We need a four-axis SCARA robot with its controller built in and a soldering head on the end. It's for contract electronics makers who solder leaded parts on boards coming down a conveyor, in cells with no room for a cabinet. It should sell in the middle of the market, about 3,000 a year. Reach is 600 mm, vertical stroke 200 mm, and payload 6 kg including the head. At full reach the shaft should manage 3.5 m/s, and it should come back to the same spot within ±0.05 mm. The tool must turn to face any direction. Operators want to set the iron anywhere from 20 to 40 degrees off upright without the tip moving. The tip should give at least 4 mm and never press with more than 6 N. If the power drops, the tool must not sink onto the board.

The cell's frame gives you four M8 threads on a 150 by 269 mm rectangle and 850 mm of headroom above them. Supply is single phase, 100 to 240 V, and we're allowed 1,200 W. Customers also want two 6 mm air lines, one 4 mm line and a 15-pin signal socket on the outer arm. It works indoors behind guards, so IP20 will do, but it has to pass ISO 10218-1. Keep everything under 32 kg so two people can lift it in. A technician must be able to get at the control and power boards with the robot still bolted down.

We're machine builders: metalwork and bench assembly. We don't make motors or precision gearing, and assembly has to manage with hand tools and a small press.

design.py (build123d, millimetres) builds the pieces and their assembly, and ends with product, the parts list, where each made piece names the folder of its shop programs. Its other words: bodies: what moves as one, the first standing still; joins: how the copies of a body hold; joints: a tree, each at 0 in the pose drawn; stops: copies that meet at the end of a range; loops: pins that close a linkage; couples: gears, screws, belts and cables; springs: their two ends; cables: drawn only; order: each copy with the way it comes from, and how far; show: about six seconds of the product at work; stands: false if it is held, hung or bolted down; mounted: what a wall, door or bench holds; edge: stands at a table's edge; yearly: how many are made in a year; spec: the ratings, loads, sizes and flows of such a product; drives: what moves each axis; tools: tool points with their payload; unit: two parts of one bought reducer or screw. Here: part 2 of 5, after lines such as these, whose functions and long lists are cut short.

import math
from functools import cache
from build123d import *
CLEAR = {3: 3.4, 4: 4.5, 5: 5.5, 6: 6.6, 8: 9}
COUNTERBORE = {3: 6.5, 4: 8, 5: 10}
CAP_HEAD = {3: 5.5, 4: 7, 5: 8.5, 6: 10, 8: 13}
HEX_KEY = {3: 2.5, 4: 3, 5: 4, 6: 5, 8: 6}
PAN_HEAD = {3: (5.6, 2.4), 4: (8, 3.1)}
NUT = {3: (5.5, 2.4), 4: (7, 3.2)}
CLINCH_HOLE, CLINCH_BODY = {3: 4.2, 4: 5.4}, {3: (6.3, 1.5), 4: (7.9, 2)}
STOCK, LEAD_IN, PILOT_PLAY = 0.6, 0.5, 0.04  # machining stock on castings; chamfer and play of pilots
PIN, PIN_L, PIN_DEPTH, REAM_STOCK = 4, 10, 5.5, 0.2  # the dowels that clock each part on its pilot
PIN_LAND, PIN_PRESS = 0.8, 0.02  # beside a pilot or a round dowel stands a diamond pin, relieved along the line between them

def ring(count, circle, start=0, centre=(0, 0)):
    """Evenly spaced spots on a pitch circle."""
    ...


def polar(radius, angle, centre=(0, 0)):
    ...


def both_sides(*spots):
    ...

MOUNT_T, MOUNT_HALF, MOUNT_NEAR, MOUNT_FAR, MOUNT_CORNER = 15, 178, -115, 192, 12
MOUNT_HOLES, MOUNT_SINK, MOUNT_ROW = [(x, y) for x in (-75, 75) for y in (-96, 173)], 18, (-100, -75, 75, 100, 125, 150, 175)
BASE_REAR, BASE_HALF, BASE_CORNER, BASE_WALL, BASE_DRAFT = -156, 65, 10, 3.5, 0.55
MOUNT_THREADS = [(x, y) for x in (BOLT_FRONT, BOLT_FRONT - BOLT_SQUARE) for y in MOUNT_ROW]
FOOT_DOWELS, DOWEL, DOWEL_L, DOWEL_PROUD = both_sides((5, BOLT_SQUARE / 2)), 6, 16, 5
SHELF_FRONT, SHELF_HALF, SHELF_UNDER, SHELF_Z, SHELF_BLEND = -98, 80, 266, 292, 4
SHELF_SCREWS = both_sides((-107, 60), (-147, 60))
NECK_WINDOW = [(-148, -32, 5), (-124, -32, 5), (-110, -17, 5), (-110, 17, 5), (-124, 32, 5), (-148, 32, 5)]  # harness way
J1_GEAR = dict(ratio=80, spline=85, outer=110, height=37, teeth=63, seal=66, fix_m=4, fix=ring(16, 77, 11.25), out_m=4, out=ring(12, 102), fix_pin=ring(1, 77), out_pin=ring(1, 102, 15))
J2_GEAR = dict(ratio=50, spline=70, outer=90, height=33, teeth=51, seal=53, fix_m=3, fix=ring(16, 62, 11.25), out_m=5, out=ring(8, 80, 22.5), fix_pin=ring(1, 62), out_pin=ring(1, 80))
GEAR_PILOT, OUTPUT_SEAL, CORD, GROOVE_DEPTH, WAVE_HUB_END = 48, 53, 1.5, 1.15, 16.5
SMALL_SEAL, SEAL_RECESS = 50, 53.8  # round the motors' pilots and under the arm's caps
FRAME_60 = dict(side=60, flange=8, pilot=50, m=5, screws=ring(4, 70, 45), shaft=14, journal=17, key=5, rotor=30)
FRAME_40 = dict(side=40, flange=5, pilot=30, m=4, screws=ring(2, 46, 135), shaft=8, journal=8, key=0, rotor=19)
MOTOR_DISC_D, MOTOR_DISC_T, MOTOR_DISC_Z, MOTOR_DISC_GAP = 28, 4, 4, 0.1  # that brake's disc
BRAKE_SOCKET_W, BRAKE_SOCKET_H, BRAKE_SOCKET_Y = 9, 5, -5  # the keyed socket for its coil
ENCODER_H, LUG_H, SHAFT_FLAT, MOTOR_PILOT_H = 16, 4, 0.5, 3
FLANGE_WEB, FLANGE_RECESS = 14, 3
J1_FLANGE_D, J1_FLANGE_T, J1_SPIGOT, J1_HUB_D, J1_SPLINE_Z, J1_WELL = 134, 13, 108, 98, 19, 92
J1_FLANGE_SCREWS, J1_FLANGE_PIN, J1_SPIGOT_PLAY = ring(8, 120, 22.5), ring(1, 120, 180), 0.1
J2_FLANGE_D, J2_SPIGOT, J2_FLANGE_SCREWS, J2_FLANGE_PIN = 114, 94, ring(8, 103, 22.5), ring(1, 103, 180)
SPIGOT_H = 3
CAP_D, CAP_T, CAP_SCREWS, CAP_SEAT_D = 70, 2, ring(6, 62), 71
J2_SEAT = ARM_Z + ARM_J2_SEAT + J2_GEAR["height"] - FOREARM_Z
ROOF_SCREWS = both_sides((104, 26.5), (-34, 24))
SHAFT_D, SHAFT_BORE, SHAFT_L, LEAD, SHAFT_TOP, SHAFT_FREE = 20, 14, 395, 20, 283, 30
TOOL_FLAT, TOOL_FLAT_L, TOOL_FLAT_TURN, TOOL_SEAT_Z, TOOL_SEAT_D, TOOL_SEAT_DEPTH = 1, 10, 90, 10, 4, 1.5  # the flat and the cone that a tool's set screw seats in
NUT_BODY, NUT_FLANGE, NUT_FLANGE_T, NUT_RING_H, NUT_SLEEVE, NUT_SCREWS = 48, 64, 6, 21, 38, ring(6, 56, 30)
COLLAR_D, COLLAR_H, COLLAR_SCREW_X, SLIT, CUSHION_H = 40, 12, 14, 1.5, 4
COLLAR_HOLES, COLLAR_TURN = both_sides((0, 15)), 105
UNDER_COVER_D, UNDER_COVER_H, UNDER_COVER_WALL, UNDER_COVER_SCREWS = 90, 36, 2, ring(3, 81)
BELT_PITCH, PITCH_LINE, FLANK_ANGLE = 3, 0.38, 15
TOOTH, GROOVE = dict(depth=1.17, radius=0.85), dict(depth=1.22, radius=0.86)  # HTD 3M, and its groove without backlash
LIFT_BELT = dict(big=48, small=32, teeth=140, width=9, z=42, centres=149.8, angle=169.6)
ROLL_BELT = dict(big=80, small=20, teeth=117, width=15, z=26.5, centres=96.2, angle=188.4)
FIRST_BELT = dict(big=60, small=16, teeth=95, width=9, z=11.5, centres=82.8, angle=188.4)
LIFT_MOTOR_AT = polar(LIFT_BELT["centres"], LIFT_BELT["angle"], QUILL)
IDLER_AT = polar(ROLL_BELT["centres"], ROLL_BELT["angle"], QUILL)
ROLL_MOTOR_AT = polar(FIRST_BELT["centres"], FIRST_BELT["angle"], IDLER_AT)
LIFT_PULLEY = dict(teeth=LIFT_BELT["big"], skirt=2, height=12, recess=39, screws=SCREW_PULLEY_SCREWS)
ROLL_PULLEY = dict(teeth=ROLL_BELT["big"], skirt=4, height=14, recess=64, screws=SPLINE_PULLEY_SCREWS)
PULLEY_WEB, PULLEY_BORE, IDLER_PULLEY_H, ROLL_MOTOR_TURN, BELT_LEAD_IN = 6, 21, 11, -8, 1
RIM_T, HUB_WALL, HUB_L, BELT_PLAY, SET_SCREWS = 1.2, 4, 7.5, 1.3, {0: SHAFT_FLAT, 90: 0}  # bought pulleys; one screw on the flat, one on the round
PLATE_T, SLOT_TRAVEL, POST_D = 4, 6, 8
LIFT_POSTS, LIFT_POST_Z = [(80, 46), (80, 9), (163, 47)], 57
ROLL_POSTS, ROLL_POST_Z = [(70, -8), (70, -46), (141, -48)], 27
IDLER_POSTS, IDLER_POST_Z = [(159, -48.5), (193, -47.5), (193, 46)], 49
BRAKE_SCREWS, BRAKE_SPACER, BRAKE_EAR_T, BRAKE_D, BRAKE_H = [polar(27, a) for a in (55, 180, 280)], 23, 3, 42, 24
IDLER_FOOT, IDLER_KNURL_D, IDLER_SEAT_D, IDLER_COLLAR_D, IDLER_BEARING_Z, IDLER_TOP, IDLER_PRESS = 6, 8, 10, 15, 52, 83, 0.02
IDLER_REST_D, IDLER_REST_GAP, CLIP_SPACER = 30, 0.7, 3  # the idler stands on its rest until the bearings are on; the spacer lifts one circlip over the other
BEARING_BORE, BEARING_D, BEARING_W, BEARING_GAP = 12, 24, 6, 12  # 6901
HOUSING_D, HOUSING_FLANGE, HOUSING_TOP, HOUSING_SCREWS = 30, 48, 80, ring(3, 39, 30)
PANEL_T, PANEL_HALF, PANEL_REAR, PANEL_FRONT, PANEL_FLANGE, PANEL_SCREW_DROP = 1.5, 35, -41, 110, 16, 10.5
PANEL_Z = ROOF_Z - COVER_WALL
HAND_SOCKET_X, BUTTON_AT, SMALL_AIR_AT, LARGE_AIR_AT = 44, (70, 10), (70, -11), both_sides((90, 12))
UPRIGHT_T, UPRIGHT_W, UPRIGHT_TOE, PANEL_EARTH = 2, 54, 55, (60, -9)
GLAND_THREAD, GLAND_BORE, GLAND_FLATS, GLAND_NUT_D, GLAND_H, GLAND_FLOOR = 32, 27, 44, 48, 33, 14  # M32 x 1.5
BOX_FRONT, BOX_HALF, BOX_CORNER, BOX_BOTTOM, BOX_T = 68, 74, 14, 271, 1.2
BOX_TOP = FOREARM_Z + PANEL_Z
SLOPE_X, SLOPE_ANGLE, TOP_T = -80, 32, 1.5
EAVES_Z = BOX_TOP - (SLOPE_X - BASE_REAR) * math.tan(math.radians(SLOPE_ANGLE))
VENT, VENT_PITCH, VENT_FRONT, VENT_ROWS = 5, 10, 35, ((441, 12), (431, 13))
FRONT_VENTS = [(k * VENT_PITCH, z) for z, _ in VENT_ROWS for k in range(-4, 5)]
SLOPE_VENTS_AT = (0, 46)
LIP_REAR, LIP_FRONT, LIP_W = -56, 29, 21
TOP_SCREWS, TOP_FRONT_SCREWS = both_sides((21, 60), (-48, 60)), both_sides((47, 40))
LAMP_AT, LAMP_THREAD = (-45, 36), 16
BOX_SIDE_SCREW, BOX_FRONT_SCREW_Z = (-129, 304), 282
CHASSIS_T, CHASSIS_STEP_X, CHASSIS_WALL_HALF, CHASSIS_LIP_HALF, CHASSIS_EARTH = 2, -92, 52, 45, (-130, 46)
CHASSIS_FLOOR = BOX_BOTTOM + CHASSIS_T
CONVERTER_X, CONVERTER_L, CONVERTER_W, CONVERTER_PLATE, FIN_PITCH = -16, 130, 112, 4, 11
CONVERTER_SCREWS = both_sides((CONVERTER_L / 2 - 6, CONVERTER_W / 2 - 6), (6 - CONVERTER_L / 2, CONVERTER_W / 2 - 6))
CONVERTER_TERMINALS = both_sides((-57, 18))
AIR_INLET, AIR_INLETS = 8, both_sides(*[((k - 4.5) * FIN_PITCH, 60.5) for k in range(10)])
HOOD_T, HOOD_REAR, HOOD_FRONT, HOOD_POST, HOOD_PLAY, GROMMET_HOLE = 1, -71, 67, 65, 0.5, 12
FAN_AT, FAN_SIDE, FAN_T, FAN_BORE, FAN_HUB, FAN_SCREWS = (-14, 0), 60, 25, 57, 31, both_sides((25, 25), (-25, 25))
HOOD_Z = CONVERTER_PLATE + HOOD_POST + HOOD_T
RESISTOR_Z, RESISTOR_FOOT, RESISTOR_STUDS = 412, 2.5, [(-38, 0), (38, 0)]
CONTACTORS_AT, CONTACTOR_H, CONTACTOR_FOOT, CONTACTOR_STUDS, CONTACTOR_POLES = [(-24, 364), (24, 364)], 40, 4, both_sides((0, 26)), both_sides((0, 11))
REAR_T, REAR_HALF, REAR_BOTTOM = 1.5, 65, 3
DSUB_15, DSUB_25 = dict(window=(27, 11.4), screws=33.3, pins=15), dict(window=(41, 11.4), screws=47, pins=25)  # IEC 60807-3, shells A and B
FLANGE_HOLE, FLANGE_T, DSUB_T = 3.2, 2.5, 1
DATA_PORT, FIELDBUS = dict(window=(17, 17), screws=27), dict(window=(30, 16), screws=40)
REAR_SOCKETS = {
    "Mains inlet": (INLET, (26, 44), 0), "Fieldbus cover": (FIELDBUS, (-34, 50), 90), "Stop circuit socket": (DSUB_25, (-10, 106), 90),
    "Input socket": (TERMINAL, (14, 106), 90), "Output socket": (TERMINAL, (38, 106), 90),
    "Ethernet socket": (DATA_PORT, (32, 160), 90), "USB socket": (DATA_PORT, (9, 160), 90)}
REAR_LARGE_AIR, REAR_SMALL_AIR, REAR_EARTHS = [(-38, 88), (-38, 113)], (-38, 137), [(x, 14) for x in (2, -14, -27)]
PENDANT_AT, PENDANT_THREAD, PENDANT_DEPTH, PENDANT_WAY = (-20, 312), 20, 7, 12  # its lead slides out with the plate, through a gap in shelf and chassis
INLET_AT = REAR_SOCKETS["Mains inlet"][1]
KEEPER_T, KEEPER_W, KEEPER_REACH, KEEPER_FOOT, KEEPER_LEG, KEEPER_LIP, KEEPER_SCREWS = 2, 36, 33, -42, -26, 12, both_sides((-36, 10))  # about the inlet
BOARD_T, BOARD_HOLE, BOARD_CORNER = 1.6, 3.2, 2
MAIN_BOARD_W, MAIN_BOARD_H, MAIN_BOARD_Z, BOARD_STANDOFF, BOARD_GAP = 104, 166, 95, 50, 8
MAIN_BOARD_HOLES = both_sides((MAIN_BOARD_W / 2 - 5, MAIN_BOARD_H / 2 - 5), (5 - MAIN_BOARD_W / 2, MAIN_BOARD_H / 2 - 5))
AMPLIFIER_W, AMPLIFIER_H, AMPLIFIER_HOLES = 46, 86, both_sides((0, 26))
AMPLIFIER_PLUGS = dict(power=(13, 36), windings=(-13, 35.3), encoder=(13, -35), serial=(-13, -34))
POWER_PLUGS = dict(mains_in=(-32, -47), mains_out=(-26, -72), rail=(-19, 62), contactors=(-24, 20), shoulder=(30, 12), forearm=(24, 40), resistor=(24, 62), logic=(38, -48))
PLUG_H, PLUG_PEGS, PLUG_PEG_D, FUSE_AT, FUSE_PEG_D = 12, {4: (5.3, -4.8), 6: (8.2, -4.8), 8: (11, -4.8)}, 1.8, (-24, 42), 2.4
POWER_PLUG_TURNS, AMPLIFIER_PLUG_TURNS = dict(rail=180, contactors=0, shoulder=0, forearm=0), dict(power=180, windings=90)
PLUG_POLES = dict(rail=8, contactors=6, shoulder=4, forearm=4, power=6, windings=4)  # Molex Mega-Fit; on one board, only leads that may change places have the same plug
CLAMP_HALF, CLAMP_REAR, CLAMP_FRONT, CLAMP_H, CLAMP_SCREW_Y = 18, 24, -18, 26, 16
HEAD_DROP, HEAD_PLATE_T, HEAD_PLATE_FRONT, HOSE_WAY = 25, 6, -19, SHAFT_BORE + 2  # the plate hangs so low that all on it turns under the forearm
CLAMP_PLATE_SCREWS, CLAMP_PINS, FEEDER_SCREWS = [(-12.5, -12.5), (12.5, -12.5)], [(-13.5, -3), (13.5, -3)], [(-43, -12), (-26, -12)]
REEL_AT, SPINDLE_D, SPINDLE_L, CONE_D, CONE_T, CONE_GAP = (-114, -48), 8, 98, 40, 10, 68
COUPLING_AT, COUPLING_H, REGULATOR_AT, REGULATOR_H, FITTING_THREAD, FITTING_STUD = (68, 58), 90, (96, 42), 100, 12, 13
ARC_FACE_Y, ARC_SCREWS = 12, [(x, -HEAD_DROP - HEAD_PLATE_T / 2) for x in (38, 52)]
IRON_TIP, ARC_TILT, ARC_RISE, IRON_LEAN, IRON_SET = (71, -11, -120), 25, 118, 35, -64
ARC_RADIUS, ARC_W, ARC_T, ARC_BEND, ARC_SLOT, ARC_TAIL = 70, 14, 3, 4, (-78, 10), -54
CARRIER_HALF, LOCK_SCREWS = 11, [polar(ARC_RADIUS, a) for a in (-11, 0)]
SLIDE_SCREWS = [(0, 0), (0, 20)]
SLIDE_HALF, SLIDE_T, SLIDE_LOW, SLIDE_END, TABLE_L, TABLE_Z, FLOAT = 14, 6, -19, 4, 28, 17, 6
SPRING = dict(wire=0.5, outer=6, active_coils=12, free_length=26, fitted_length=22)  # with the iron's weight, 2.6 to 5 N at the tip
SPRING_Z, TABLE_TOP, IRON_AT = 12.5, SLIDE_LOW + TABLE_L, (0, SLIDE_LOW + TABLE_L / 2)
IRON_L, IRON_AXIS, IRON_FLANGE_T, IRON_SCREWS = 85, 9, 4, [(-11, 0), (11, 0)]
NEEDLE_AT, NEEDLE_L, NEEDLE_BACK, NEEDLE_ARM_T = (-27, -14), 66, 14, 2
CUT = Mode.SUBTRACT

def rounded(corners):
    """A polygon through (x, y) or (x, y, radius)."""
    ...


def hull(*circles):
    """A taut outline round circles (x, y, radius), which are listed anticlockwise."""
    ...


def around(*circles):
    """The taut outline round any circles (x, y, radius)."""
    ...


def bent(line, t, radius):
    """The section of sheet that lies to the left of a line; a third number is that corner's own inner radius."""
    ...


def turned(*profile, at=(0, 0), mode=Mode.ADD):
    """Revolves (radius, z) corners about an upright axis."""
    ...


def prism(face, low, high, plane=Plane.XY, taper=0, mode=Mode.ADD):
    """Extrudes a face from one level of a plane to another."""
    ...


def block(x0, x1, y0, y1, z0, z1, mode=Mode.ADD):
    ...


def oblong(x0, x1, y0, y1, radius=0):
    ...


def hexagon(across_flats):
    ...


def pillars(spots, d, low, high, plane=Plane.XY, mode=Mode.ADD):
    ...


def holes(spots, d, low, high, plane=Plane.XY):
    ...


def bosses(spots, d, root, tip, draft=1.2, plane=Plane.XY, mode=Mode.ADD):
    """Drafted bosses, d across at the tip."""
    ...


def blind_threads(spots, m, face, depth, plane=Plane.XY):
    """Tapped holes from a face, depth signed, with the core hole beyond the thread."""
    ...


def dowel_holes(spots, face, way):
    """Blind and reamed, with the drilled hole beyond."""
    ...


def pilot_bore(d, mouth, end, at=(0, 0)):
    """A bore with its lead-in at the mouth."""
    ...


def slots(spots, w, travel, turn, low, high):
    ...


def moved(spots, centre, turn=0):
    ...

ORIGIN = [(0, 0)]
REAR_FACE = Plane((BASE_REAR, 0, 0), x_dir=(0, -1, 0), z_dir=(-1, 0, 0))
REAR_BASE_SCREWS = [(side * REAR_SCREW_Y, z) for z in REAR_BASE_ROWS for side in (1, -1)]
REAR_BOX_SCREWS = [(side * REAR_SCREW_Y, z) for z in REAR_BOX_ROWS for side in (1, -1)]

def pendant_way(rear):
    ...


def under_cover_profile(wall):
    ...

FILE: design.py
@cache
def under_cover_outside():
    with BuildPart() as outside:
        turned((0, 0), (UNDER_COVER_D / 2, 0), (UNDER_COVER_D / 2, -UNDER_COVER_WALL), (37, -UNDER_COVER_WALL, 0.5), *under_cover_profile(0))
    return outside.part


@cache
def under_cover_room():
    with BuildPart() as room:
        turned((0, 0), (37.1 - UNDER_COVER_WALL, 0), *under_cover_profile(UNDER_COVER_WALL))
        bosses(ORIGIN, 34, 3 - UNDER_COVER_H, -UNDER_COVER_H, 3)
        pillars(UNDER_COVER_SCREWS, CLEAR[3], -UNDER_COVER_WALL, 0)
    return room.part


def make_under_cover():
    with BuildPart() as cover:
        add(under_cover_outside())
        add(under_cover_room(), mode=CUT)
    return cover.part


def make_mounting_plate():
    with BuildPart() as plate:
        prism(oblong(-MOUNT_HALF, MOUNT_HALF, MOUNT_NEAR, MOUNT_FAR, MOUNT_CORNER), -MOUNT_T, 0)
        holes(MOUNT_THREADS, 8, -MOUNT_T, 0)
        holes(FOOT_DOWELS, DOWEL, -MOUNT_T, 0)
        with Locations(*MOUNT_HOLES):
            CounterSinkHole(CLEAR[8] / 2, MOUNT_SINK / 2, MOUNT_T, 90)
    return plate.part


# Upper box
SLOPE = Plane((SLOPE_X, 0, BOX_TOP), x_dir=(0, 1, 0), z_dir=(-math.sin(math.radians(SLOPE_ANGLE)), 0, math.cos(math.radians(SLOPE_ANGLE))))
LIP_Z, REAR_TOP = BOX_TOP - TOP_T, EAVES_Z - 3
CHASSIS_FRONT, CHASSIS_HALF, CHASSIS_TAB, CHASSIS_CORNER = BOX_FRONT - BOX_T, 68, 24, 8


def front_vents():
    with BuildSketch(Plane.YZ.offset(BOX_FRONT)) as vents:
        with Locations(*FRONT_VENTS):
            Rectangle(VENT, VENT)
    return vents.sketch


def make_box_cover():
    corner = BOX_CORNER - BOX_T
    plan = [(BASE_REAR, -50), (BASE_REAR, -BOX_HALF), (BOX_FRONT, -BOX_HALF, corner), (BOX_FRONT, BOX_HALF, corner), (BASE_REAR, BOX_HALF), (BASE_REAR, 50)]
    eaves = EAVES_Z + 4 * math.tan(math.radians(SLOPE_ANGLE))
    with BuildPart() as cover:
        prism(bent(plan, BOX_T, BOX_T), BOX_BOTTOM, BOX_TOP)
        prism(rounded([(SLOPE_X, BOX_TOP), (BASE_REAR - 1, BOX_TOP), (BASE_REAR - 1, REAR_TOP), (BASE_REAR + 4, REAR_TOP), (BASE_REAR + 4, eaves)]), -80, 80, Plane.XZ, mode=CUT)
        prism(oblong(BASE_REAR - 5, SHELF_FRONT + 1.5, BOX_BOTTOM - 5, SHELF_Z, 1), -80, 80, Plane.XZ, mode=CUT)
        block(LIP_REAR - 1.5, LIP_FRONT + 1.5, -80, 80, LIP_Z - 4, BOX_TOP, CUT)
        for side in (1, -1):
            lip = [(side * (BOX_HALF - LIP_W), LIP_Z), (side * BOX_HALF, LIP_Z), (side * BOX_HALF, LIP_Z - 5)]
            prism(bent(lip[::-side], BOX_T, BOX_T), LIP_REAR, LIP_FRONT, Plane.YZ)
        with BuildSketch(Plane.XZ):
            with Locations(*[(VENT_FRONT - k * VENT_PITCH, z) for z, count in VENT_ROWS for k in range(count)]):
                Rectangle(VENT, VENT)
            with Locations(BOX_SIDE_SCREW):
                Circle(CLEAR[4] / 2)
        extrude(amount=80, both=True, mode=CUT)
        extrude(front_vents(), -BOX_T, mode=CUT)
        holes([(0, BOX_FRONT_SCREW_Z)], CLEAR[4], BOX_FRONT - 2, BOX_FRONT, Plane.YZ)
        holes(TOP_SCREWS, CLINCH_HOLE[4], LIP_Z - 2, LIP_Z)
        holes(REAR_BOX_SCREWS, CLINCH_HOLE[4], -2, 0, REAR_FACE)
    return cover.part


def make_top_plate():
    front, half = BOX_FRONT - TOP_T, BOX_HALF - TOP_T
    eaves = polar((SLOPE_X - BASE_REAR + REAR_T) / math.cos(math.radians(SLOPE_ANGLE)), 180 + SLOPE_ANGLE, (SLOPE_X, BOX_TOP))
    with BuildPart() as plate:
        prism(bent([(front, BOX_TOP), (SLOPE_X, BOX_TOP), eaves], TOP_T, TOP_T), -half, half, Plane.XZ)
        fillet(plate.edges().filter_by(Axis.Z).group_by(Axis.X)[-1], BOX_CORNER - TOP_T)
        holes(ORIGIN, GLAND_THREAD + 0.5, LIP_Z, BOX_TOP)
        holes([LAMP_AT], LAMP_THREAD + 0.3, LIP_Z, BOX_TOP)
        holes(TOP_SCREWS, CLEAR[4], LIP_Z, BOX_TOP)
        holes(TOP_FRONT_SCREWS, CLEAR[3], LIP_Z, BOX_TOP)
        with BuildSketch(SLOPE):  # twelve vent fields, each barred against fingers
            with Locations(SLOPE_VENTS_AT), GridLocations(45, 18, 3, 4), GridLocations(11, 1, 3, 1):
                Rectangle(8, 13)
        extrude(amount=-TOP_T, mode=CUT)
    return plate.part


def make_chassis():
    line = [(BASE_REAR + 3, SHELF_Z), (CHASSIS_STEP_X, SHELF_Z), (CHASSIS_STEP_X, BOX_BOTTOM), (CHASSIS_FRONT, BOX_BOTTOM), (CHASSIS_FRONT, LIP_Z), (LIP_FRONT + 6, LIP_Z)]
    with BuildPart() as chassis:
        prism(bent(line, CHASSIS_T, CHASSIS_T), -CHASSIS_HALF, CHASSIS_HALF, Plane.XZ)
        for side in (1, -1):
            block(BOX_FRONT - BOX_CORNER, BOX_FRONT, side * CHASSIS_WALL_HALF, side * BOX_HALF, BOX_BOTTOM, BOX_TOP, CUT)
            block(0, BOX_FRONT, side * CHASSIS_WALL_HALF, side * BOX_HALF, SHELF_Z, BOX_TOP, CUT)
            block(0, BOX_FRONT, side * CHASSIS_LIP_HALF, side * BOX_HALF, LIP_Z - 4 * CHASSIS_T, BOX_TOP, CUT)  # a driver passes the lip to the hood's screws
            root, relief, end = BOX_FRONT - BOX_CORNER, CHASSIS_FRONT - 3 * CHASSIS_T, CHASSIS_FRONT - 0.5  # the floor runs on into the cover's round corners
            corner = [(root, CHASSIS_WALL_HALF), (relief, CHASSIS_WALL_HALF), (relief, CHASSIS_WALL_HALF + CHASSIS_T), (end, CHASSIS_WALL_HALF + CHASSIS_T, 1), (end, CHASSIS_HALF, CHASSIS_CORNER), (root, CHASSIS_HALF)]
            prism(rounded([(x, side * y, *radius) for x, y, *radius in corner]), BOX_BOTTOM, CHASSIS_FLOOR)
            tab = [(side * (CHASSIS_HALF - 2), SHELF_Z), (side * (BOX_HALF - BOX_T), SHELF_Z), (side * (BOX_HALF - BOX_T), BOX_SIDE_SCREW[1] + 9)]
            prism(bent(tab[::side], CHASSIS_T, CHASSIS_T), BOX_SIDE_SCREW[0] - CHASSIS_TAB / 2, BOX_SIDE_SCREW[0] + CHASSIS_TAB / 2, Plane.YZ)
        for way in (rounded(NECK_WINDOW), pendant_way(BASE_REAR)):
            prism(way, SHELF_Z, SHELF_Z + CHASSIS_T, mode=CUT)
        with BuildSketch(Plane.XY.offset(BOX_BOTTOM)):
            with Locations(*moved(AIR_INLETS, (CONVERTER_X, 0))):
                Rectangle(AIR_INLET, AIR_INLET)
        extrude(amount=CHASSIS_T, mode=CUT)
        holes(SHELF_SCREWS, CLEAR[5], SHELF_Z, SHELF_Z + CHASSIS_T)
        holes([CHASSIS_EARTH], 4, SHELF_Z, SHELF_Z + CHASSIS_T)
        holes([BOX_SIDE_SCREW], CLINCH_HOLE[4], -BOX_HALF, BOX_HALF, Plane.XZ)
        holes(moved(CONVERTER_SCREWS, (CONVERTER_X, 0)), 4, BOX_BOTTOM, CHASSIS_FLOOR)
        holes([(0, BOX_FRONT_SCREW_Z)], CLINCH_HOLE[4], CHASSIS_FRONT - CHASSIS_T, CHASSIS_FRONT, Plane.YZ)
        holes(moved(RESISTOR_STUDS, (0, RESISTOR_Z)), 3, CHASSIS_FRONT - CHASSIS_T, CHASSIS_FRONT, Plane.YZ)
        holes([spot for at in CONTACTORS_AT for spot in moved(CONTACTOR_STUDS, at)], 4, CHASSIS_FRONT - CHASSIS_T, CHASSIS_FRONT, Plane.YZ)
        extrude(front_vents(), -BOX_T - CHASSIS_T, mode=CUT)
        holes(TOP_FRONT_SCREWS, CLINCH_HOLE[3], LIP_Z - CHASSIS_T, LIP_Z)
    return chassis.part


def make_air_hood():
    """The cover's sides close its ends, so that all the fan's air passes the converter"""
    half, low = BOX_HALF - BOX_T - HOOD_PLAY, HOOD_Z - HOOD_T
    with BuildPart() as hood:
        prism(bent([(HOOD_FRONT, HOOD_PLAY), (HOOD_FRONT, HOOD_Z), (HOOD_REAR, HOOD_Z), (HOOD_REAR, HOOD_PLAY)], HOOD_T, HOOD_T), -half, half, Plane.XZ)
        holes([FAN_AT], FAN_BORE, low, HOOD_Z)
        holes(moved(FAN_SCREWS, FAN_AT), CLINCH_HOLE[4], low, HOOD_Z)
        holes(CONVERTER_SCREWS, CLEAR[4], low, HOOD_Z)
        holes(CONVERTER_TERMINALS, GROMMET_HOLE, low, HOOD_Z)
    return hood.part


def socket_screws(kind, at=(0, 0), turn=0):
    return moved([(kind["screws"] / 2, 0), (-kind["screws"] / 2, 0)], at, turn)


def socket_window(kind, at, turn, low, high):
    w, h = kind["window"]
    prism(Pos(*at) * Rot(0, 0, turn) * oblong(-w / 2, w / 2, -h / 2, h / 2, 1), low, high, mode=CUT)
    holes(socket_screws(kind, at, turn), FLANGE_HOLE if "pins" in kind else CLINCH_HOLE[3], low, high)  # a D-sub leaves no room for a clinch nut


STANDOFFS = moved(MAIN_BOARD_HOLES, (0, MAIN_BOARD_Z))
LARGE_AIR, SMALL_AIR = dict(tube=6, thread=12, flats=16, height=15), dict(tube=4, thread=10, flats=14, height=12)


def make_rear_plate():
    with BuildPart() as plate:
        prism(oblong(-REAR_HALF, REAR_HALF, REAR_BOTTOM, REAR_TOP - 1, 2), 0, REAR_T)
        holes(REAR_BASE_SCREWS + REAR_BOX_SCREWS, CLEAR[4], 0, REAR_T)
        holes(STANDOFFS, CLEAR[3], 0, REAR_T)
        holes(REAR_EARTHS, 4, 0, REAR_T)
        holes([PENDANT_AT], PENDANT_THREAD + 0.4, 0, REAR_T)
        holes(moved(KEEPER_SCREWS, INLET_AT), CLINCH_HOLE[3], 0, REAR_T)
        holes(REAR_LARGE_AIR, LARGE_AIR["thread"] + 0.4, 0, REAR_T)
        holes([REAR_SMALL_AIR], SMALL_AIR["thread"] + 0.4, 0, REAR_T)
        for kind, at, turn in REAR_SOCKETS.values():
            socket_window(kind, at, turn, 0, REAR_T)
    return plate.part


def make_fieldbus_cover():
    with BuildPart() as cover:
        prism(oblong(-25, 25, -11, 11, 2), 0, REAR_T)
        holes(socket_screws(FIELDBUS), CLEAR[3], 0, REAR_T)
    return cover.part


def make_plug_keeper():
    """It keeps the angled mains plug in its inlet"""
    with BuildPart() as keeper:
        prism(bent([(KEEPER_FOOT, 0), (KEEPER_LEG, 0), (KEEPER_LEG, KEEPER_REACH), (KEEPER_LIP, KEEPER_REACH)], KEEPER_T, KEEPER_T), -KEEPER_W / 2, KEEPER_W / 2, Plane.XZ)
        for end in (0, -1):
            fillet(keeper.edges().filter_by(Axis.Z).group_by(Axis.X)[end], 3)
        holes(KEEPER_SCREWS, CLEAR[3], 0, KEEPER_T)
    return keeper.part


def make_arm_cap():
    with BuildPart() as cap:
        pillars(ORIGIN, CAP_D, 0, CAP_T)
        holes(CAP_SCREWS, CLEAR[3], 0, CAP_T)
    return cap.part


# User panel, hanging from z = 0, and its uprights
UPRIGHT_SCREWS = [(x, -PANEL_SCREW_DROP) for x in (-18, 18)]
FOOT_SCREWS = [(x, y) for x, y in J2_FLANGE_SCREWS if abs(y) > abs(x)]
UPRIGHT_Z = J2_SEAT + FLANGE_WEB


def make_user_panel():
    with BuildPart() as panel:
        prism(bent([(PANEL_HALF, -PANEL_FLANGE), (PANEL_HALF, 0), (-PANEL_HALF, 0), (-PANEL_HALF, -PANEL_FLANGE)], PANEL_T, PANEL_T), PANEL_REAR, PANEL_FRONT, Plane.YZ)
        holes(ORIGIN, GLAND_THREAD + 0.5, -PANEL_T, 0)
        socket_window(DSUB_15, (HAND_SOCKET_X, 0), 90, -PANEL_T, 0)
        holes(LARGE_AIR_AT + [BUTTON_AT], LARGE_AIR["thread"] + 0.4, -PANEL_T, 0)
        holes([SMALL_AIR_AT], SMALL_AIR["thread"] + 0.4, -PANEL_T, 0)
        holes(ROOF_SCREWS, CLINCH_HOLE[3], -PANEL_T, 0)
        holes(UPRIGHT_SCREWS, CLINCH_HOLE[3], -PANEL_HALF, PANEL_HALF, Plane.XZ)
        holes([PANEL_EARTH], 4, 0, PANEL_HALF, Plane.XZ)
    return panel.part


def make_upright():
    height = PANEL_Z - UPRIGHT_Z
    with BuildPart() as upright:
        prism(bent([(PANEL_HALF, height - 5), (PANEL_HALF, 0), (UPRIGHT_TOE, 0)], UPRIGHT_T, UPRIGHT_T), -UPRIGHT_W / 2, UPRIGHT_W / 2, Plane.YZ)
        holes([s for s in FOOT_SCREWS if s[1] > 0], CLEAR[5], 0, UPRIGHT_T)
        holes(moved(UPRIGHT_SCREWS, (0, height)), CLEAR[3] + 0.4, -PANEL_HALF, -PANEL_HALF - UPRIGHT_T, Plane.XZ)
    return upright.part


# Tension plates: origin on their pulley's axis
def from_axis(spots, axis):
    return [(x - axis[0], y - axis[1]) for x, y in spots]


def tension_plate(posts, belt, bore, threads, margin):
    ears = [(*polar(way * SLOT_TRAVEL / 2, belt["angle"], spot), 5.5) for spot in posts for way in (1, -1)]
    with BuildPart() as plate:
        prism(around(*ears, (0, 0, bore / 2 + 7), *[(*spot, margin) for spot in threads]), 0, PLATE_T)
        slots(posts, CLEAR[4], SLOT_TRAVEL, belt["angle"], 0, PLATE_T)
        holes(ORIGIN, bore + 0.3, 0, PLATE_T)
        holes(threads, 4, 0, PLATE_T)
    return plate.part


def make_lift_plate():
    return tension_plate(from_axis(LIFT_POSTS, LIFT_MOTOR_AT), LIFT_BELT, FRAME_40["pilot"], FRAME_40["screws"] + BRAKE_SCREWS, 5)


def make_roll_plate():
    return tension_plate(from_axis(ROLL_POSTS, ROLL_MOTOR_AT), FIRST_BELT, FRAME_40["pilot"], moved(FRAME_40["screws"], (0, 0), ROLL_MOTOR_TURN), 5)


def make_idler_plate():
    return tension_plate(from_axis(IDLER_POSTS, IDLER_AT), ROLL_BELT, HOUSING_D, HOUSING_SCREWS, 5)


# Motor flanges
def spigot_radius(bore):
    return (bore - PILOT_PLAY) / 2


def motor_mouth(face, way):
    """The O-ring's recess and the lead-in of a motor's pilot, from the face inward."""
    bore, floor = FRAME_60["pilot"] / 2, face + way * GROOVE_DEPTH
    return [(SEAL_RECESS / 2, face), (SEAL_RECESS / 2, floor), (bore + 0.3, floor), (bore, floor + way * 0.3)]


def flange_holes(gear, motor_face, spline_face):
    way, m = math.copysign(1, spline_face - motor_face), gear["fix_m"]
    holes(gear["fix"], CLEAR[m], motor_face, spline_face)
    holes(gear["fix"], COUNTERBORE[m], motor_face, motor_face + way * (m + 0.5))
    blind_threads(FRAME_60["screws"], 5, motor_face, way * 9.5)
    dowel_holes(gear["fix_pin"], spline_face, -way)


J1_MOTOR_FACE, J1_FLANGE_GRIP = J1_SPLINE_Z - FLANGE_WEB, 7.5


def make_j1_flange():
    bore, spigot, rim, hub, seat, top = FRAME_60["pilot"] / 2, (J1_SPIGOT - J1_SPIGOT_PLAY) / 2, J1_FLANGE_D / 2, J1_HUB_D / 2, J1_GEAR["spline"] / 2, J1_SPLINE_Z + FLANGE_RECESS
    with BuildPart() as flange:
        turned((bore, J1_SPLINE_Z), *motor_mouth(J1_MOTOR_FACE, 1)[::-1], (J1_WELL / 2, J1_MOTOR_FACE), (J1_WELL / 2, -SPIGOT_H),
               (spigot - LEAD_IN, -SPIGOT_H), (spigot, LEAD_IN - SPIGOT_H), (spigot, 0), (rim, 0), (rim, J1_FLANGE_T - 1), (rim - 1, J1_FLANGE_T), (hub, J1_FLANGE_T),
               (hub, top), (seat + LEAD_IN, top), (seat, top - LEAD_IN), (seat, J1_SPLINE_Z))
        flange_holes(J1_GEAR, J1_MOTOR_FACE, J1_SPLINE_Z)
        holes(J1_FLANGE_SCREWS, CLEAR[5], 0, J1_FLANGE_T)
        holes(J1_FLANGE_SCREWS, COUNTERBORE[5], J1_FLANGE_GRIP, J1_FLANGE_T)
        dowel_holes(J1_FLANGE_PIN, 0, 1)
    return flange.part

def make_j2_flange():
    bore, spigot, rim, seat = FRAME_60["pilot"] / 2, spigot_radius(J2_SPIGOT), J2_FLANGE_D / 2, J2_GEAR["spline"] / 2
    with BuildPart() as flange:
        turned((bore, 0), (seat, 0), (seat, LEAD_IN - FLANGE_RECESS), (seat + LEAD_IN, -FLANGE_RECESS), (spigot - LEAD_IN, -SPIGOT_H), (spigot, LEAD_IN - SPIGOT_H), (spigot, 0), (rim, 0),
               (rim, FLANGE_WEB - LEAD_IN), (rim - LEAD_IN, FLANGE_WEB), *motor_mouth(FLANGE_WEB, -1))
        flange_holes(J2_GEAR, FLANGE_WEB, 0)
        holes(J2_FLANGE_SCREWS, CLEAR[5], 0, FLANGE_WEB)
        dowel_holes(J2_FLANGE_PIN, 0, 1)
    return flange.part


# Pulleys and the idler
def pitch_radius(teeth):
    return teeth * BELT_PITCH / (2 * math.pi)


def tip_radius(teeth):
    return pitch_radius(teeth) - PITCH_LINE


def round_tooth(form):
    """Three corners (along, out from the pitch line, radius): two flanks and the round between them."""
    lean = math.radians(FLANK_ANGLE)
    apex = form["depth"] - form["radius"] + form["radius"] / math.sin(lean)
    return (-apex * math.tan(lean), -PITCH_LINE, 0), (0, -PITCH_LINE - apex, form["radius"]), (apex * math.tan(lean), -PITCH_LINE, 0)


def toothed(teeth):
    """A pulley's outline, with the first groove on +x."""
    return rounded([(*polar(pitch_radius(teeth) + out, k * 360 / teeth + math.degrees(u / tip_radius(teeth))), radius) for k in range(teeth) for u, out, radius in round_tooth(GROOVE)])


def belt_lead_in(teeth, face, way):
    """The belt slides on over this end."""
    tip = tip_radius(teeth)
    turned((tip - BELT_LEAD_IN, face), (tip + 1, face), (tip + 1, face + way * (BELT_LEAD_IN + 1)), mode=CUT)


def nut_pulley(size):
    """Its origin is the face that seats on the nut."""
    with BuildPart() as pulley:
        prism(toothed(size["teeth"]), -size["skirt"], size["height"])
        belt_lead_in(size["teeth"], size["height"], -1)
        pilot_bore(NUT_SLEEVE, -size["skirt"], 0)
        holes(ORIGIN, size["recess"], PULLEY_WEB, size["height"])
        holes(ORIGIN, PULLEY_BORE, 0, PULLEY_WEB)
        holes(size["screws"], CLEAR[4], 0, PULLEY_WEB)
    return pulley.part


def make_lift_pulley():
    return nut_pulley(LIFT_PULLEY)


def make_roll_pulley():
    return nut_pulley(ROLL_PULLEY)


def make_idler_pulley():
    with BuildPart() as pulley:
        prism(toothed(FIRST_BELT["big"]), 0, IDLER_PULLEY_H)
        belt_lead_in(FIRST_BELT["big"], 0, 1)
        pilot_bore(IDLER_KNURL_D, IDLER_PULLEY_H, 0)
    return pulley.part


PINION_Z = ROLL_BELT["z"] - (ROLL_BELT["width"] + BELT_PLAY) / 2 - RIM_T
PINION_TOP = 2 * ROLL_BELT["z"] - PINION_Z + HUB_L
CLIP_Z = IDLER_BEARING_Z + 2 * BEARING_W + BEARING_GAP
SHAFT_CLIP_Z = CLIP_Z + CLIP_SPACER
SHAFT_GROOVE, BORE_GROOVE = (11.5, 1.1), (25.2, 1.3)  # DIN 471 12 x 1, DIN 472 24 x 1.2
IDLER_FLAT = (PINION_TOP - HUB_L, PINION_TOP)


def make_idler_shaft():
    """The idler pulley is pressed over a knurl, up to a shoulder."""
    knurl, shoulder = (IDLER_KNURL_D + IDLER_PRESS) / 2, IDLER_FOOT + IDLER_PULLEY_H
    seat, collar, journal, groove = IDLER_SEAT_D / 2, IDLER_COLLAR_D / 2, BEARING_BORE / 2, SHAFT_GROOVE[0] / 2
    with BuildPart() as shaft:
        turned((0, IDLER_FOOT), (knurl - LEAD_IN, IDLER_FOOT), (knurl, IDLER_FOOT + LEAD_IN), (knurl, shoulder), (seat, shoulder),
               (seat, PINION_TOP), (collar, PINION_TOP), (collar, IDLER_BEARING_Z), (journal, IDLER_BEARING_Z),
               (journal, SHAFT_CLIP_Z), (groove, SHAFT_CLIP_Z), (groove, SHAFT_CLIP_Z + SHAFT_GROOVE[1]), (journal, SHAFT_CLIP_Z + SHAFT_GROOVE[1]),
               (journal, IDLER_TOP - LEAD_IN), (journal - LEAD_IN, IDLER_TOP), (0, IDLER_TOP))
        block(seat - SHAFT_FLAT, seat, -seat, seat, IDLER_FLAT[0], IDLER_FLAT[1] - 1, CUT)
    return shaft.part


HOUSING_Z = IDLER_POST_Z + PLATE_T


def make_idler_housing():
    """Its origin is the face that seats on the plate."""
    body, bore, groove, lip, clip, top = HOUSING_D / 2, BEARING_D / 2, BORE_GROOVE[0] / 2, IDLER_BEARING_Z - HOUSING_Z, CLIP_Z - HOUSING_Z, HOUSING_TOP - HOUSING_Z
    with BuildPart() as housing:
        turned((bore - 1.5, lip - 2), (body - LEAD_IN, lip - 2), (body, lip - 2 + LEAD_IN), (body, 0), (HOUSING_FLANGE / 2, 0), (HOUSING_FLANGE / 2, PLATE_T), (body, PLATE_T), (body, top),
               (bore + LEAD_IN, top), (bore, top - LEAD_IN), (bore, clip + BORE_GROOVE[1]), (groove, clip + BORE_GROOVE[1]), (groove, clip), (bore, clip), (bore, lip), (bore - 1.5, lip))
        holes(HOUSING_SCREWS, CLEAR[4], 0, PLATE_T)
    return housing.part


COLLAR_SCREW_SEAT = 6


def make_stop_collar():
    bore, rim, screw = SHAFT_D / 2, COLLAR_D / 2, [(COLLAR_SCREW_X, COLLAR_H / 2)]
    with BuildPart() as collar:
        turned((bore, 0), (rim, 0), (rim, COLLAR_H), (bore, COLLAR_H))
        chamfer(collar.edges().filter_by(GeomType.CIRCLE), LEAD_IN)
        block(0, rim, -SLIT / 2, SLIT / 2, 0, COLLAR_H, CUT)
        holes(screw, COUNTERBORE[4] - 0.5, COLLAR_SCREW_SEAT, rim, Plane.XZ)
        holes(screw, CLEAR[4], 0, COLLAR_SCREW_SEAT, Plane.XZ)
        holes(screw, 4, -rim, 0, Plane.XZ)
        holes(COLLAR_HOLES, 3, 0, COLLAR_H)  # tapped, for a user's hose guide
    return collar.part


# Boards
def bare_board(w, h, spots, *pegs):
    with BuildPart() as board:
        prism(oblong(-w / 2, w / 2, -h / 2, h / 2, BOARD_CORNER), 0, BOARD_T)
        holes(spots, BOARD_HOLE, 0, BOARD_T)
        for at, d in pegs:
            holes(at, d, 0, BOARD_T)
    return board.part


def make_control_board():
    return bare_board(MAIN_BOARD_W, MAIN_BOARD_H, MAIN_BOARD_HOLES)


def make_drive_power_board():
    pegs = [(moved([PLUG_PEGS[PLUG_POLES[name]]], POWER_PLUGS[name], turn), PLUG_PEG_D) for name, turn in POWER_PLUG_TURNS.items()]
    return bare_board(MAIN_BOARD_W, MAIN_BOARD_H, MAIN_BOARD_HOLES, *pegs, ([FUSE_AT], FUSE_PEG_D))


def make_amplifier_board():
    pegs = [(moved([PLUG_PEGS[PLUG_POLES[name]]], AMPLIFIER_PLUGS[name], turn), PLUG_PEG_D) for name, turn in AMPLIFIER_PLUG_TURNS.items()]
    return bare_board(AMPLIFIER_W, AMPLIFIER_H, AMPLIFIER_HOLES, *pegs)


CLAMP_SCREW, CLAMP_SCREW_SEAT, SEAT_SCREW = [(CLAMP_SCREW_Y, CLAMP_H / 2)], 12, [(0, TOOL_SEAT_Z)]


def make_head_clamp():
    """The shaft's end stops on the step in its bore."""
    with BuildPart() as clamp:
        prism(oblong(-CLAMP_HALF, CLAMP_HALF, CLAMP_FRONT, CLAMP_REAR, 3), -HEAD_DROP, CLAMP_H)
        pilot_bore(SHAFT_D, CLAMP_H, 0)
        holes(ORIGIN, HOSE_WAY, -HEAD_DROP, 0)
        block(-SLIT / 2, SLIT / 2, 0, CLAMP_REAR, -HEAD_DROP, CLAMP_H, CUT)
        holes(CLAMP_SCREW, COUNTERBORE[5], CLAMP_SCREW_SEAT, CLAMP_HALF, Plane.YZ)
        holes(CLAMP_SCREW, CLEAR[5], 0, CLAMP_SCREW_SEAT, Plane.YZ)
        holes(CLAMP_SCREW, 5, -CLAMP_HALF, 0, Plane.YZ)
        holes(SEAT_SCREW, 4, 0, CLAMP_HALF, Plane.YZ)
        blind_threads(CLAMP_PLATE_SCREWS, 5, -HEAD_DROP, 12)
        dowel_holes(CLAMP_PINS, -HEAD_DROP, 1)
    return clamp.part


def make_head_plate():
    """It reaches round the feeder to the reel's spindle."""
    outrigger = [(-56, -8, 10), (REEL_AT[0] - 14, REEL_AT[1] + 12, 10), (REEL_AT[0] - 14, REEL_AT[1] - 12, 10), (-51, -70, 3), (-51, HEAD_PLATE_FRONT, 2)]
    with BuildPart() as plate:
        prism(rounded([(24, HEAD_PLATE_FRONT, 3), (24, ARC_FACE_Y, 3), (62, ARC_FACE_Y, 2), (62, 26, 3), (112, 26, 12), (112, 58, 4), (80, 72, 6), (54, 72, 6), (30, 26, 10), (-22, 26, 6), *outrigger]),
              -HEAD_PLATE_T, 0)
        holes(ORIGIN, HOSE_WAY, -HEAD_PLATE_T, 0)
        holes(CLAMP_PLATE_SCREWS, CLEAR[5], -HEAD_PLATE_T, 0)
        holes(CLAMP_PINS, PIN, -HEAD_PLATE_T, 0)
        holes(FEEDER_SCREWS, 4, -HEAD_PLATE_T, 0)
        holes([REEL_AT], 6, -HEAD_PLATE_T, 0)
        holes([COUPLING_AT, REGULATOR_AT], FITTING_THREAD, -HEAD_PLATE_T, 0)
        blind_threads([(x, z + HEAD_DROP) for x, z in ARC_SCREWS], 3, -ARC_FACE_Y, -8, Plane.XZ)
    return plate.part


ARC_PLACE = Pos(*IRON_TIP) * Rot(-ARC_TILT, 0, 0) * Pos(0, 0, ARC_RISE)  # the middle of the arc's underside, in the head
SLIDE_BACK, SLIDE_REACH = TABLE_Z + NEEDLE_ARM_T + IRON_AXIS, IRON_L - IRON_AT[1]
SLIDE_PLACE = Pos(0, 0, -ARC_RISE) * Rot(0, IRON_LEAN, 0) * Plane((0, -SLIDE_BACK, SLIDE_REACH), x_dir=(-1, 0, 0), z_dir=(0, 1, 0)).location  # on its carrier


def arc_band(start, end, width):
    with BuildSketch() as band:
        SlotArc(Edge.make_three_point_arc(*[polar(ARC_RADIUS, a) for a in (start, (start + end) / 2, end)]), width)
    return band.face()


def make_arc_bracket():
    """Its tail is bent down to the head plate's edge."""
    face = Plane(ARC_PLACE.inverse() * Plane.XZ.offset(-ARC_FACE_Y).location)
    left, right = (face.from_local_coords((x + margin, z - 5, 0)) for (x, z), margin in zip(ARC_SCREWS, (-6, 6)))
    knee = left.Y - (ARC_T - left.Z) * math.tan(math.radians(ARC_TILT))
    with BuildPart() as bracket:
        prism(bent([(left.Y, left.Z), (knee, ARC_T), (ARC_TAIL, ARC_T)], ARC_T, ARC_BEND), left.X, right.X, Plane.YZ)
        prism(around((left.X + 8, ARC_TAIL, 8), (right.X - 8, ARC_TAIL, 8), (0, -ARC_RADIUS, ARC_W / 2)), 0, ARC_T)
        prism(arc_band(-90, ARC_SLOT[1], ARC_W), 0, ARC_T)
        prism(arc_band(*ARC_SLOT, CLEAR[4]), 0, ARC_T, mode=CUT)
        holes(ARC_SCREWS, CLEAR[3], 0, ARC_T, face)
    return bracket.part


def make_slide_carrier():
    """Its origin is the arc's, and its foot is clamped under the arc"""
    inner, outer, leg = ARC_RADIUS - CARRIER_HALF, ARC_RADIUS + CARRIER_HALF, -SLIDE_BACK - ARC_T
    toe = [(SLIDE_PLACE * Pos(x, -8)).position for x in (-9, 9)]
    with BuildPart() as carrier:
        prism(bent([(8, 0), (leg, 0), (leg, -ARC_RISE)], ARC_T, ARC_BEND), 0, outer, Plane.YZ)
        prism(rounded([(inner, 1), (outer, 1), (outer, -18, 6), *[(p.X, p.Z, 4) for p in toe], (inner, -18, 6)]), -10, -leg, Plane.XZ, mode=Mode.INTERSECT)
        fillet(carrier.edges().filter_by(Axis.Z).group_by(Axis.Y)[-1], 3)
        holes(LOCK_SCREWS, CLINCH_HOLE[4], -ARC_T, 0)
        holes(SLIDE_SCREWS, CLEAR[4], -ARC_T, 0, Plane(SLIDE_PLACE))
    return carrier.part


def make_needle_arm():
    """It lies under the iron, so that the needle floats with the tip."""
    with BuildPart() as arm:
        prism(around(*[(x, y, 4) for x in (4 - SLIDE_HALF, SLIDE_HALF - 4) for y in (-8, 8)], (*NEEDLE_AT, 5.5)), -NEEDLE_ARM_T, 0)
        holes(IRON_SCREWS, CLEAR[3], -NEEDLE_ARM_T, 0)
        holes([NEEDLE_AT], CLEAR[4], -NEEDLE_ARM_T, 0)
    return arm.part


def make_float_spring():
    with BuildPart() as spring:
        add(sleeve(SPRING["outer"], SPRING["outer"] - 2 * SPRING["wire"], SPRING["fitted_length"]))
    return spring.part


# Bought: fasteners
@cache
def cap_screw(m, length):
    with BuildPart() as screw:
        turned((0, -length), (m / 2 - 0.12 * m, -length), (m / 2, 0.12 * m - length), (m / 2, 0), (CAP_HEAD[m] / 2, 0), (CAP_HEAD[m] / 2, 0.9 * m), (CAP_HEAD[m] / 2 - 0.1 * m, m), (0, m))
        prism(hexagon(HEX_KEY[m]), 0.45 * m, m, mode=CUT)
    return screw.part


@cache
def pan_screw(m, length):
    d, h = PAN_HEAD[m]
    with BuildPart() as screw:
        turned((0, -length), (m / 2 - 0.12 * m, -length), (m / 2, 0.12 * m - length), (m / 2, 0), (d / 2, 0), (d / 2, h, 0.55 * h), (0, h))
        for w, l in ((0.1 * m, 0.45 * m), (0.45 * m, 0.1 * m)):
            block(-w, w, -l, l, 0.4 * h, h, CUT)
    return screw.part


@cache
def set_screw(m, length):
    with BuildPart() as screw:
        turned((0, -length), (m / 2 - 0.12 * m, -length), (m / 2, 0.12 * m - length), (m / 2, 0), (0, 0))
        prism(hexagon(m / 2), -0.4 * length, 0, mode=CUT)
    return screw.part


@cache
def cone_screw(m, length):
    with BuildPart() as screw:
        turned((0, -length), (m / 2 - TOOL_SEAT_DEPTH, -length), (m / 2, TOOL_SEAT_DEPTH - length), (m / 2, 0), (0, 0))
        prism(hexagon(m / 2), -0.3 * length, 0, mode=CUT)
    return screw.part


@cache
def dowel_pin(d, length):
    with BuildPart() as pin:
        pillars(ORIGIN, d, 0, length)
        chamfer(pin.edges().filter_by(GeomType.CIRCLE), d / 10)
    return pin.part


@cache
def diamond_pin(d, length, proud):
    """Its round shank lies under z = 0; the head is relieved along x."""
    shank, head, tip = (d + PIN_PRESS) / 2, spigot_radius(d), d / 10
    with BuildPart() as pin:
        turned((0, proud - length), (shank - tip, proud - length), (shank, proud - length + tip), (shank, 0), (head, 0), (head, proud - tip), (head - tip, proud), (0, proud))
        for side in (1, -1):
            prism(rounded([(side * x, y) for x, y in ((PIN_LAND / 2, head), (0.35 * d, 0), (PIN_LAND / 2, -head), (d, -head), (d, head))]), 0, proud, mode=CUT)
    return pin.part


@cache
def sleeve(outer, bore, height):
    with BuildPart() as part:
        turned((bore / 2, 0), (outer / 2, 0), (outer / 2, height), (bore / 2, height))
    return part.part


@cache
def nut(thread, flats, height):
    with BuildPart() as part:
        prism(hexagon(flats), 0, height)
        holes(ORIGIN, thread, 0, height)
    return part.part


@cache
def standoff(m, length, stud=0):
    """A stud points down."""
    with BuildPart() as part:
        prism(hexagon(NUT[m][0]), 0, length)
        if stud:
            pillars(ORIGIN, m, -stud, 0)
        else:
            holes(ORIGIN, m, 0, 10)
        holes(ORIGIN, m, length - min(10, length - 0.5), length)
    return part.part


JACK_POST_H = 5


@cache
def jack_post(m, length):
    """A D-sub plug's locking screw goes into it."""
    with BuildPart() as post:
        pillars(ORIGIN, m, -length, 0)
        prism(hexagon(5), 0, JACK_POST_H)
        holes(ORIGIN, m, 1, JACK_POST_H)
    return post.part


@cache
def lock_nut(m):
    flats, height = NUT[m]
    with BuildPart() as part:
        add(nut(m, flats, height))
        turned((m / 2, height), (0.47 * flats, height), (0.4 * flats, m + 1), (m / 2, m + 1))
    return part.part


@cache
def clinch_nut(m):
    d, height = CLINCH_BODY[m]
    with BuildPart() as part:
        turned((m / 2, -0.9), (CLINCH_HOLE[m] / 2, -0.9), (CLINCH_HOLE[m] / 2, 0), (d / 2, 0), (d / 2, height), (m / 2, height))
    return part.part


@cache
def clinch_stud(m, length):
    with BuildPart() as part:
        turned((0, 0), (m / 2, 0), (m / 2, length - 0.12 * m), (m / 2 - 0.12 * m, length), (0, length))
    return part.part


@cache
def o_ring(bore):
    with BuildPart() as part:
        Torus((bore + CORD) / 2, CORD / 2)
    return part.part


def circlip(outer, bore, t, lug):
    """lug: the diameter that its two lugs reach."""
    low, high = min(bore, lug) / 2, max(outer, lug) / 2
    with BuildPart() as clip:
        add(sleeve(2 * high, 2 * low, t))
        prism(rounded([(0, 0), polar(outer, 30), polar(outer, -30)]), 0, t, mode=Mode.INTERSECT)
        add(sleeve(outer, bore, t))
        block(0, outer, -0.8, 0.8, 0, t, CUT)
        holes(both_sides(polar((low + high) / 2, 18)), 1.7, 0, t)
    return clip.part


def stop_buffer(stop):
    """Its bonded face lies in y = 0, under the link's underside."""
    half, low = (stop["outer"] - stop["inner"]) / 2, 0.5 - stop["drop"]
    with BuildPart() as buffer:
        block(-half, half, 0, stop["buffer"], low, low + stop["height"])
    return buffer.part


def grommet():
    """The sheet's top is z = 0."""
    neck, rim, bore = GROMMET_HOLE / 2, GROMMET_HOLE / 2 + 2, GROMMET_HOLE / 2 - 2
    with BuildPart() as part:
        turned((bore, 2, 0.4), (bore, -HOOD_T - 2, 0.4), (neck - 0.5, -HOOD_T - 2), (neck + 0.7, -HOOD_T), (neck, -HOOD_T), (neck, 0), (rim, 0), (rim, 2, 0.8))
    return part.part


def edge_trim():
    """It lines the chassis's harness window, whose underside is z = 0."""
    edge = rounded(NECK_WINDOW).outer_wire()
    with BuildPart() as trim:
        prism(Face(edge.offset_2d(2), [edge.offset_2d(-1)]), -1, CHASSIS_T + 1)
        prism(Face(edge.offset_2d(3), [edge]), 0, CHASSIS_T, mode=CUT)
        prism(pendant_way(BASE_REAR), -1, CHASSIS_T + 1, mode=CUT)
    return trim.part


# Bought: strain wave units
def seal_groove(bore, face, way):
    r = (bore + CORD) / 2
    turned((r - 1.05, face), (r + 1.05, face), (r + 1.05, face + way * GROOVE_DEPTH), (r - 1.05, face + way * GROOVE_DEPTH), mode=CUT)


def circular_spline(gear):
    """With the inner ring of the crossed roller bearing."""
    teeth, r, top = gear["teeth"] / 2, spigot_radius(gear["spline"]), gear["height"] - 4
    race = (top + 16) / 2
    with BuildPart() as spline:
        turned((teeth, 0), (r - LEAD_IN, 0), (r, LEAD_IN), (r, race - 2), (r + 1.5, race), (r, race + 2), (r, top), (teeth + 2, top), (teeth + 2, 13), (teeth, 13))
        seal_groove(gear["seal"], 0, 1)
        holes(gear["fix"], gear["fix_m"], 0, 9)
        holes(gear["fix_pin"], PIN, 0, PIN_DEPTH)
    return spline.part


def flexspline(gear):
    """With the outer ring of the crossed roller bearing."""
    cup, r, outer, top, pilot = gear["teeth"] / 2 - 0.1, gear["spline"] / 2 + 0.05, gear["outer"] / 2, gear["height"], spigot_radius(GEAR_PILOT)
    race = (top + 12) / 2
    with BuildPart() as hat:
        turned((cup - 0.6, 2), (cup, 2), (cup, top - 3), (r, top - 3), (r, race + 2), (r + 1.5, race), (r, race - 2), (r, 16), (outer - LEAD_IN, 16), (outer, 16 + LEAD_IN), (outer, top),
               (pilot, top), (pilot, top + SPIGOT_H - LEAD_IN), (pilot - LEAD_IN, top + SPIGOT_H), (pilot - 5, top + SPIGOT_H), (pilot - 5, top - 3), (cup - 0.6, top - 3))
        seal_groove(OUTPUT_SEAL, top, -1)
        holes(gear["out"], gear["out_m"], top - 11, top)
        holes(gear["out_pin"], PIN, top - PIN_DEPTH, top)
    return hat.part


def wave_generator(gear):
    cam, bore = gear["teeth"] / 2 - 0.8, FRAME_60["shaft"] / 2
    with BuildPart() as generator:
        turned((bore, 1), (13, 1), (13, 3), (cam, 3), (cam, 12), (13, 12), (13, WAVE_HUB_END), (bore, WAVE_HUB_END))
        block(0, bore + 2.3, -2.5, 2.5, 0, WAVE_HUB_END, CUT)
    return generator.part


# Bought: servo motors and brake
def amplifier_seat(motor):
    return Plane((motor["side"] / 2 + LUG_H, 0, motor["amplifier"]), x_dir=(0, 1, 0), z_dir=(1, 0, 0))


def stator_end(motor):
    return motor["length"] - ENCODER_H - motor.get("brake", 0)


def brake_socket(motor):
    """On the flank opposite the amplifier."""
    return Plane((-motor["side"] / 2, BRAKE_SOCKET_Y, stator_end(motor) + motor["brake"] / 2), x_dir=(0, -1, 0), z_dir=(-1, 0, 0))


def motor_case(motor, low, high):
    half, reach = motor["side"] / 2, CAP_HEAD[motor["m"]] / 2 + 0.5
    prism(oblong(-half, half, -half, half, 4), low, high)
    for x, y in ring(4, 2 * math.hypot(*motor["screws"][0]), 45):  # channels for the screws and their key
        prism(hull((x, y, reach), (1.6 * x, 1.6 * y, reach + 6)), max(low, motor["flange"]), high, mode=CUT)


def motor_stator(motor):
    end = stator_end(motor)
    with BuildPart() as stator:
        motor_case(motor, 0, end)
        pillars(ORIGIN, motor["pilot"] - PILOT_PLAY, -MOTOR_PILOT_H, 0)
        holes(motor["screws"], CLEAR[motor["m"]], 0, motor["flange"])
        holes(ORIGIN, motor["rotor"] + 0.8, 13, end - 11)
        holes(ORIGIN, motor["journal"] + 0.06, -MOTOR_PILOT_H, end)
        pillars(AMPLIFIER_HOLES, 6.5, -LUG_H, 0, amplifier_seat(motor))
        holes(AMPLIFIER_HOLES, 3, -8, 0, amplifier_seat(motor))
    return stator.part


def motor_rotor(motor):
    end, rear, shaft, journal, core, tip = stator_end(motor), motor["length"] - ENCODER_H, motor["shaft"] / 2, motor["journal"] / 2, motor["rotor"] / 2, -motor["reach"]
    with BuildPart() as rotor:
        turned((0, tip), (shaft - LEAD_IN, tip), (shaft, tip + LEAD_IN), (shaft, -FLANGE_WEB - 1), (0, -FLANGE_WEB - 1))
        turned((0, -FLANGE_WEB - 1), (journal, -FLANGE_WEB - 1), (journal, 13.1), (core, 13.1), (core, end - 11.1), (journal, end - 11.1), (journal, rear + 4), (12, rear + 4), (12, rear + 5), (0, rear + 5))
        if "brake" in motor:  # the brake's friction disc
            pillars(ORIGIN, MOTOR_DISC_D, end + MOTOR_DISC_Z, end + MOTOR_DISC_Z + MOTOR_DISC_T)
        if motor["key"]:
            prism(hull((0, tip + 3.5, motor["key"] / 2), (0, tip + 11, motor["key"] / 2)), shaft - 2, shaft + 2, Plane.YZ)
            holes(ORIGIN, 4, tip, tip + 12)
        else:
            block(shaft - SHAFT_FLAT, shaft, -shaft, shaft, tip, -4, CUT)
    return rotor.part


def motor_encoder(motor):
    """The encoder's cap, with the sockets for windings and signal."""
    r, low, top = motor["side"] / 2 - 1, motor["length"] - ENCODER_H, motor["length"]
    with BuildPart() as cap:
        turned((13, low), (r, low), (r, top - 4, 2), (0, top - 4), (0, top - 7), (13, top - 7))
        for y in (-7, 7):
            block(-9, 1, y - 4.5, y + 4.5, top - 4, top)
    return cap.part


def motor_brake(motor):
    low, half = stator_end(motor), BRAKE_SOCKET_W / 2
    disc = low + MOTOR_DISC_Z
    with BuildPart() as brake:
        motor_case(motor, low, low + motor["brake"])
        holes(ORIGIN, motor["journal"] + 1, low, low + motor["brake"])
        holes(ORIGIN, MOTOR_DISC_D + 1, disc - MOTOR_DISC_GAP, disc + MOTOR_DISC_T + MOTOR_DISC_GAP)
        prism(oblong(-half, half, -half, half, 1), 0, BRAKE_SOCKET_H, brake_socket(motor))
    return brake.part


def brake_body():
    """It hangs from its three ears, whose top is z = 0."""
    r, bottom = BRAKE_D / 2, -BRAKE_EAR_T - BRAKE_H
    with BuildPart() as body:
        turned((7.5, 0), (r, 0), (r, bottom, 1), (7.5, bottom), (7.5, -7.6), (17.5, -7.6), (17.5, -3.4), (7.5, -3.4))
        for spot in BRAKE_SCREWS:
            prism(hull((*spot, 4.5), (spot[0] * 0.65, spot[1] * 0.65, 7)), -BRAKE_EAR_T, 0)
        holes(BRAKE_SCREWS, CLEAR[4], -BRAKE_EAR_T, 0)
    return body.part


def brake_rotor():
    shaft = FRAME_40["shaft"] / 2
    with BuildPart() as rotor:
        turned((shaft, -1), (7, -1), (7, -3.5), (17, -3.5), (17, -7.5), (7, -7.5), (7, -12), (shaft, -12))
        block(shaft - SHAFT_FLAT, shaft + 1, -3, 3, -12, -1)
    return rotor.part


# Bought: ball screw spline
GROOVE_ANGLES, GROOVE_W, GROOVE_FLOOR = (30, 150, 270), 3, 8.9


def screw_spline_shaft():
    r, first = SHAFT_D / 2, SHAFT_FREE + COLLAR_H + 8
    with BuildPart() as turn:
        track = Edge.make_helix(LEAD, LEAD, r)
        sweep(Plane.XZ * rounded([(GROOVE_FLOOR, -0.7), (r + 0.5, -2.2), (r + 0.5, 2.2), (GROOVE_FLOOR, 0.7)]), track, is_frenet=True)
    with BuildPart() as shaft:
        turned((SHAFT_BORE / 2, 0), (r - LEAD_IN, 0), (r, LEAD_IN), (r, SHAFT_L - LEAD_IN), (r - LEAD_IN, SHAFT_L), (SHAFT_BORE / 2, SHAFT_L))
        for z in range(first, SHAFT_L - LEAD, LEAD):
            add(Pos(0, 0, z) * Rot(0, 0, 90) * turn.part, mode=CUT)
        for angle in GROOVE_ANGLES:
            prism(Rot(0, 0, angle) * oblong(GROOVE_FLOOR + 0.3, r + 1, -GROOVE_W / 2, GROOVE_W / 2), 0, SHAFT_L, mode=CUT)
        flat = Plane.YZ.rotated((0, 0, TOOL_FLAT_TURN))
        prism(oblong(-r, r, TOOL_SEAT_Z - TOOL_FLAT_L / 2, TOOL_SEAT_Z + TOOL_FLAT_L / 2), r - TOOL_FLAT, r, flat, mode=CUT)
        bosses(SEAT_SCREW, TOOL_SEAT_D - 2 * TOOL_SEAT_DEPTH, r - TOOL_FLAT, r - TOOL_FLAT - TOOL_SEAT_DEPTH, 45, flat, CUT)
    return shaft.part


def nut_ring():
    """The flanged outer ring of either nut's bearing; the flange seats on z = 0."""
    bore, body, top = NUT_SLEEVE / 2 + 0.05, spigot_radius(NUT_BODY), NUT_RING_H - NUT_FLANGE_T
    with BuildPart() as outer:
        turned((bore, -NUT_FLANGE_T), (NUT_FLANGE / 2, -NUT_FLANGE_T), (NUT_FLANGE / 2, 0), (body, 0), (body, top - LEAD_IN), (body - LEAD_IN, top), (bore, top), (bore, 10), (bore + 2, 8), (bore + 2, 1), (bore, -1))
        holes(NUT_SCREWS, CLEAR[4], -NUT_FLANGE_T, 0)
    return outer.part
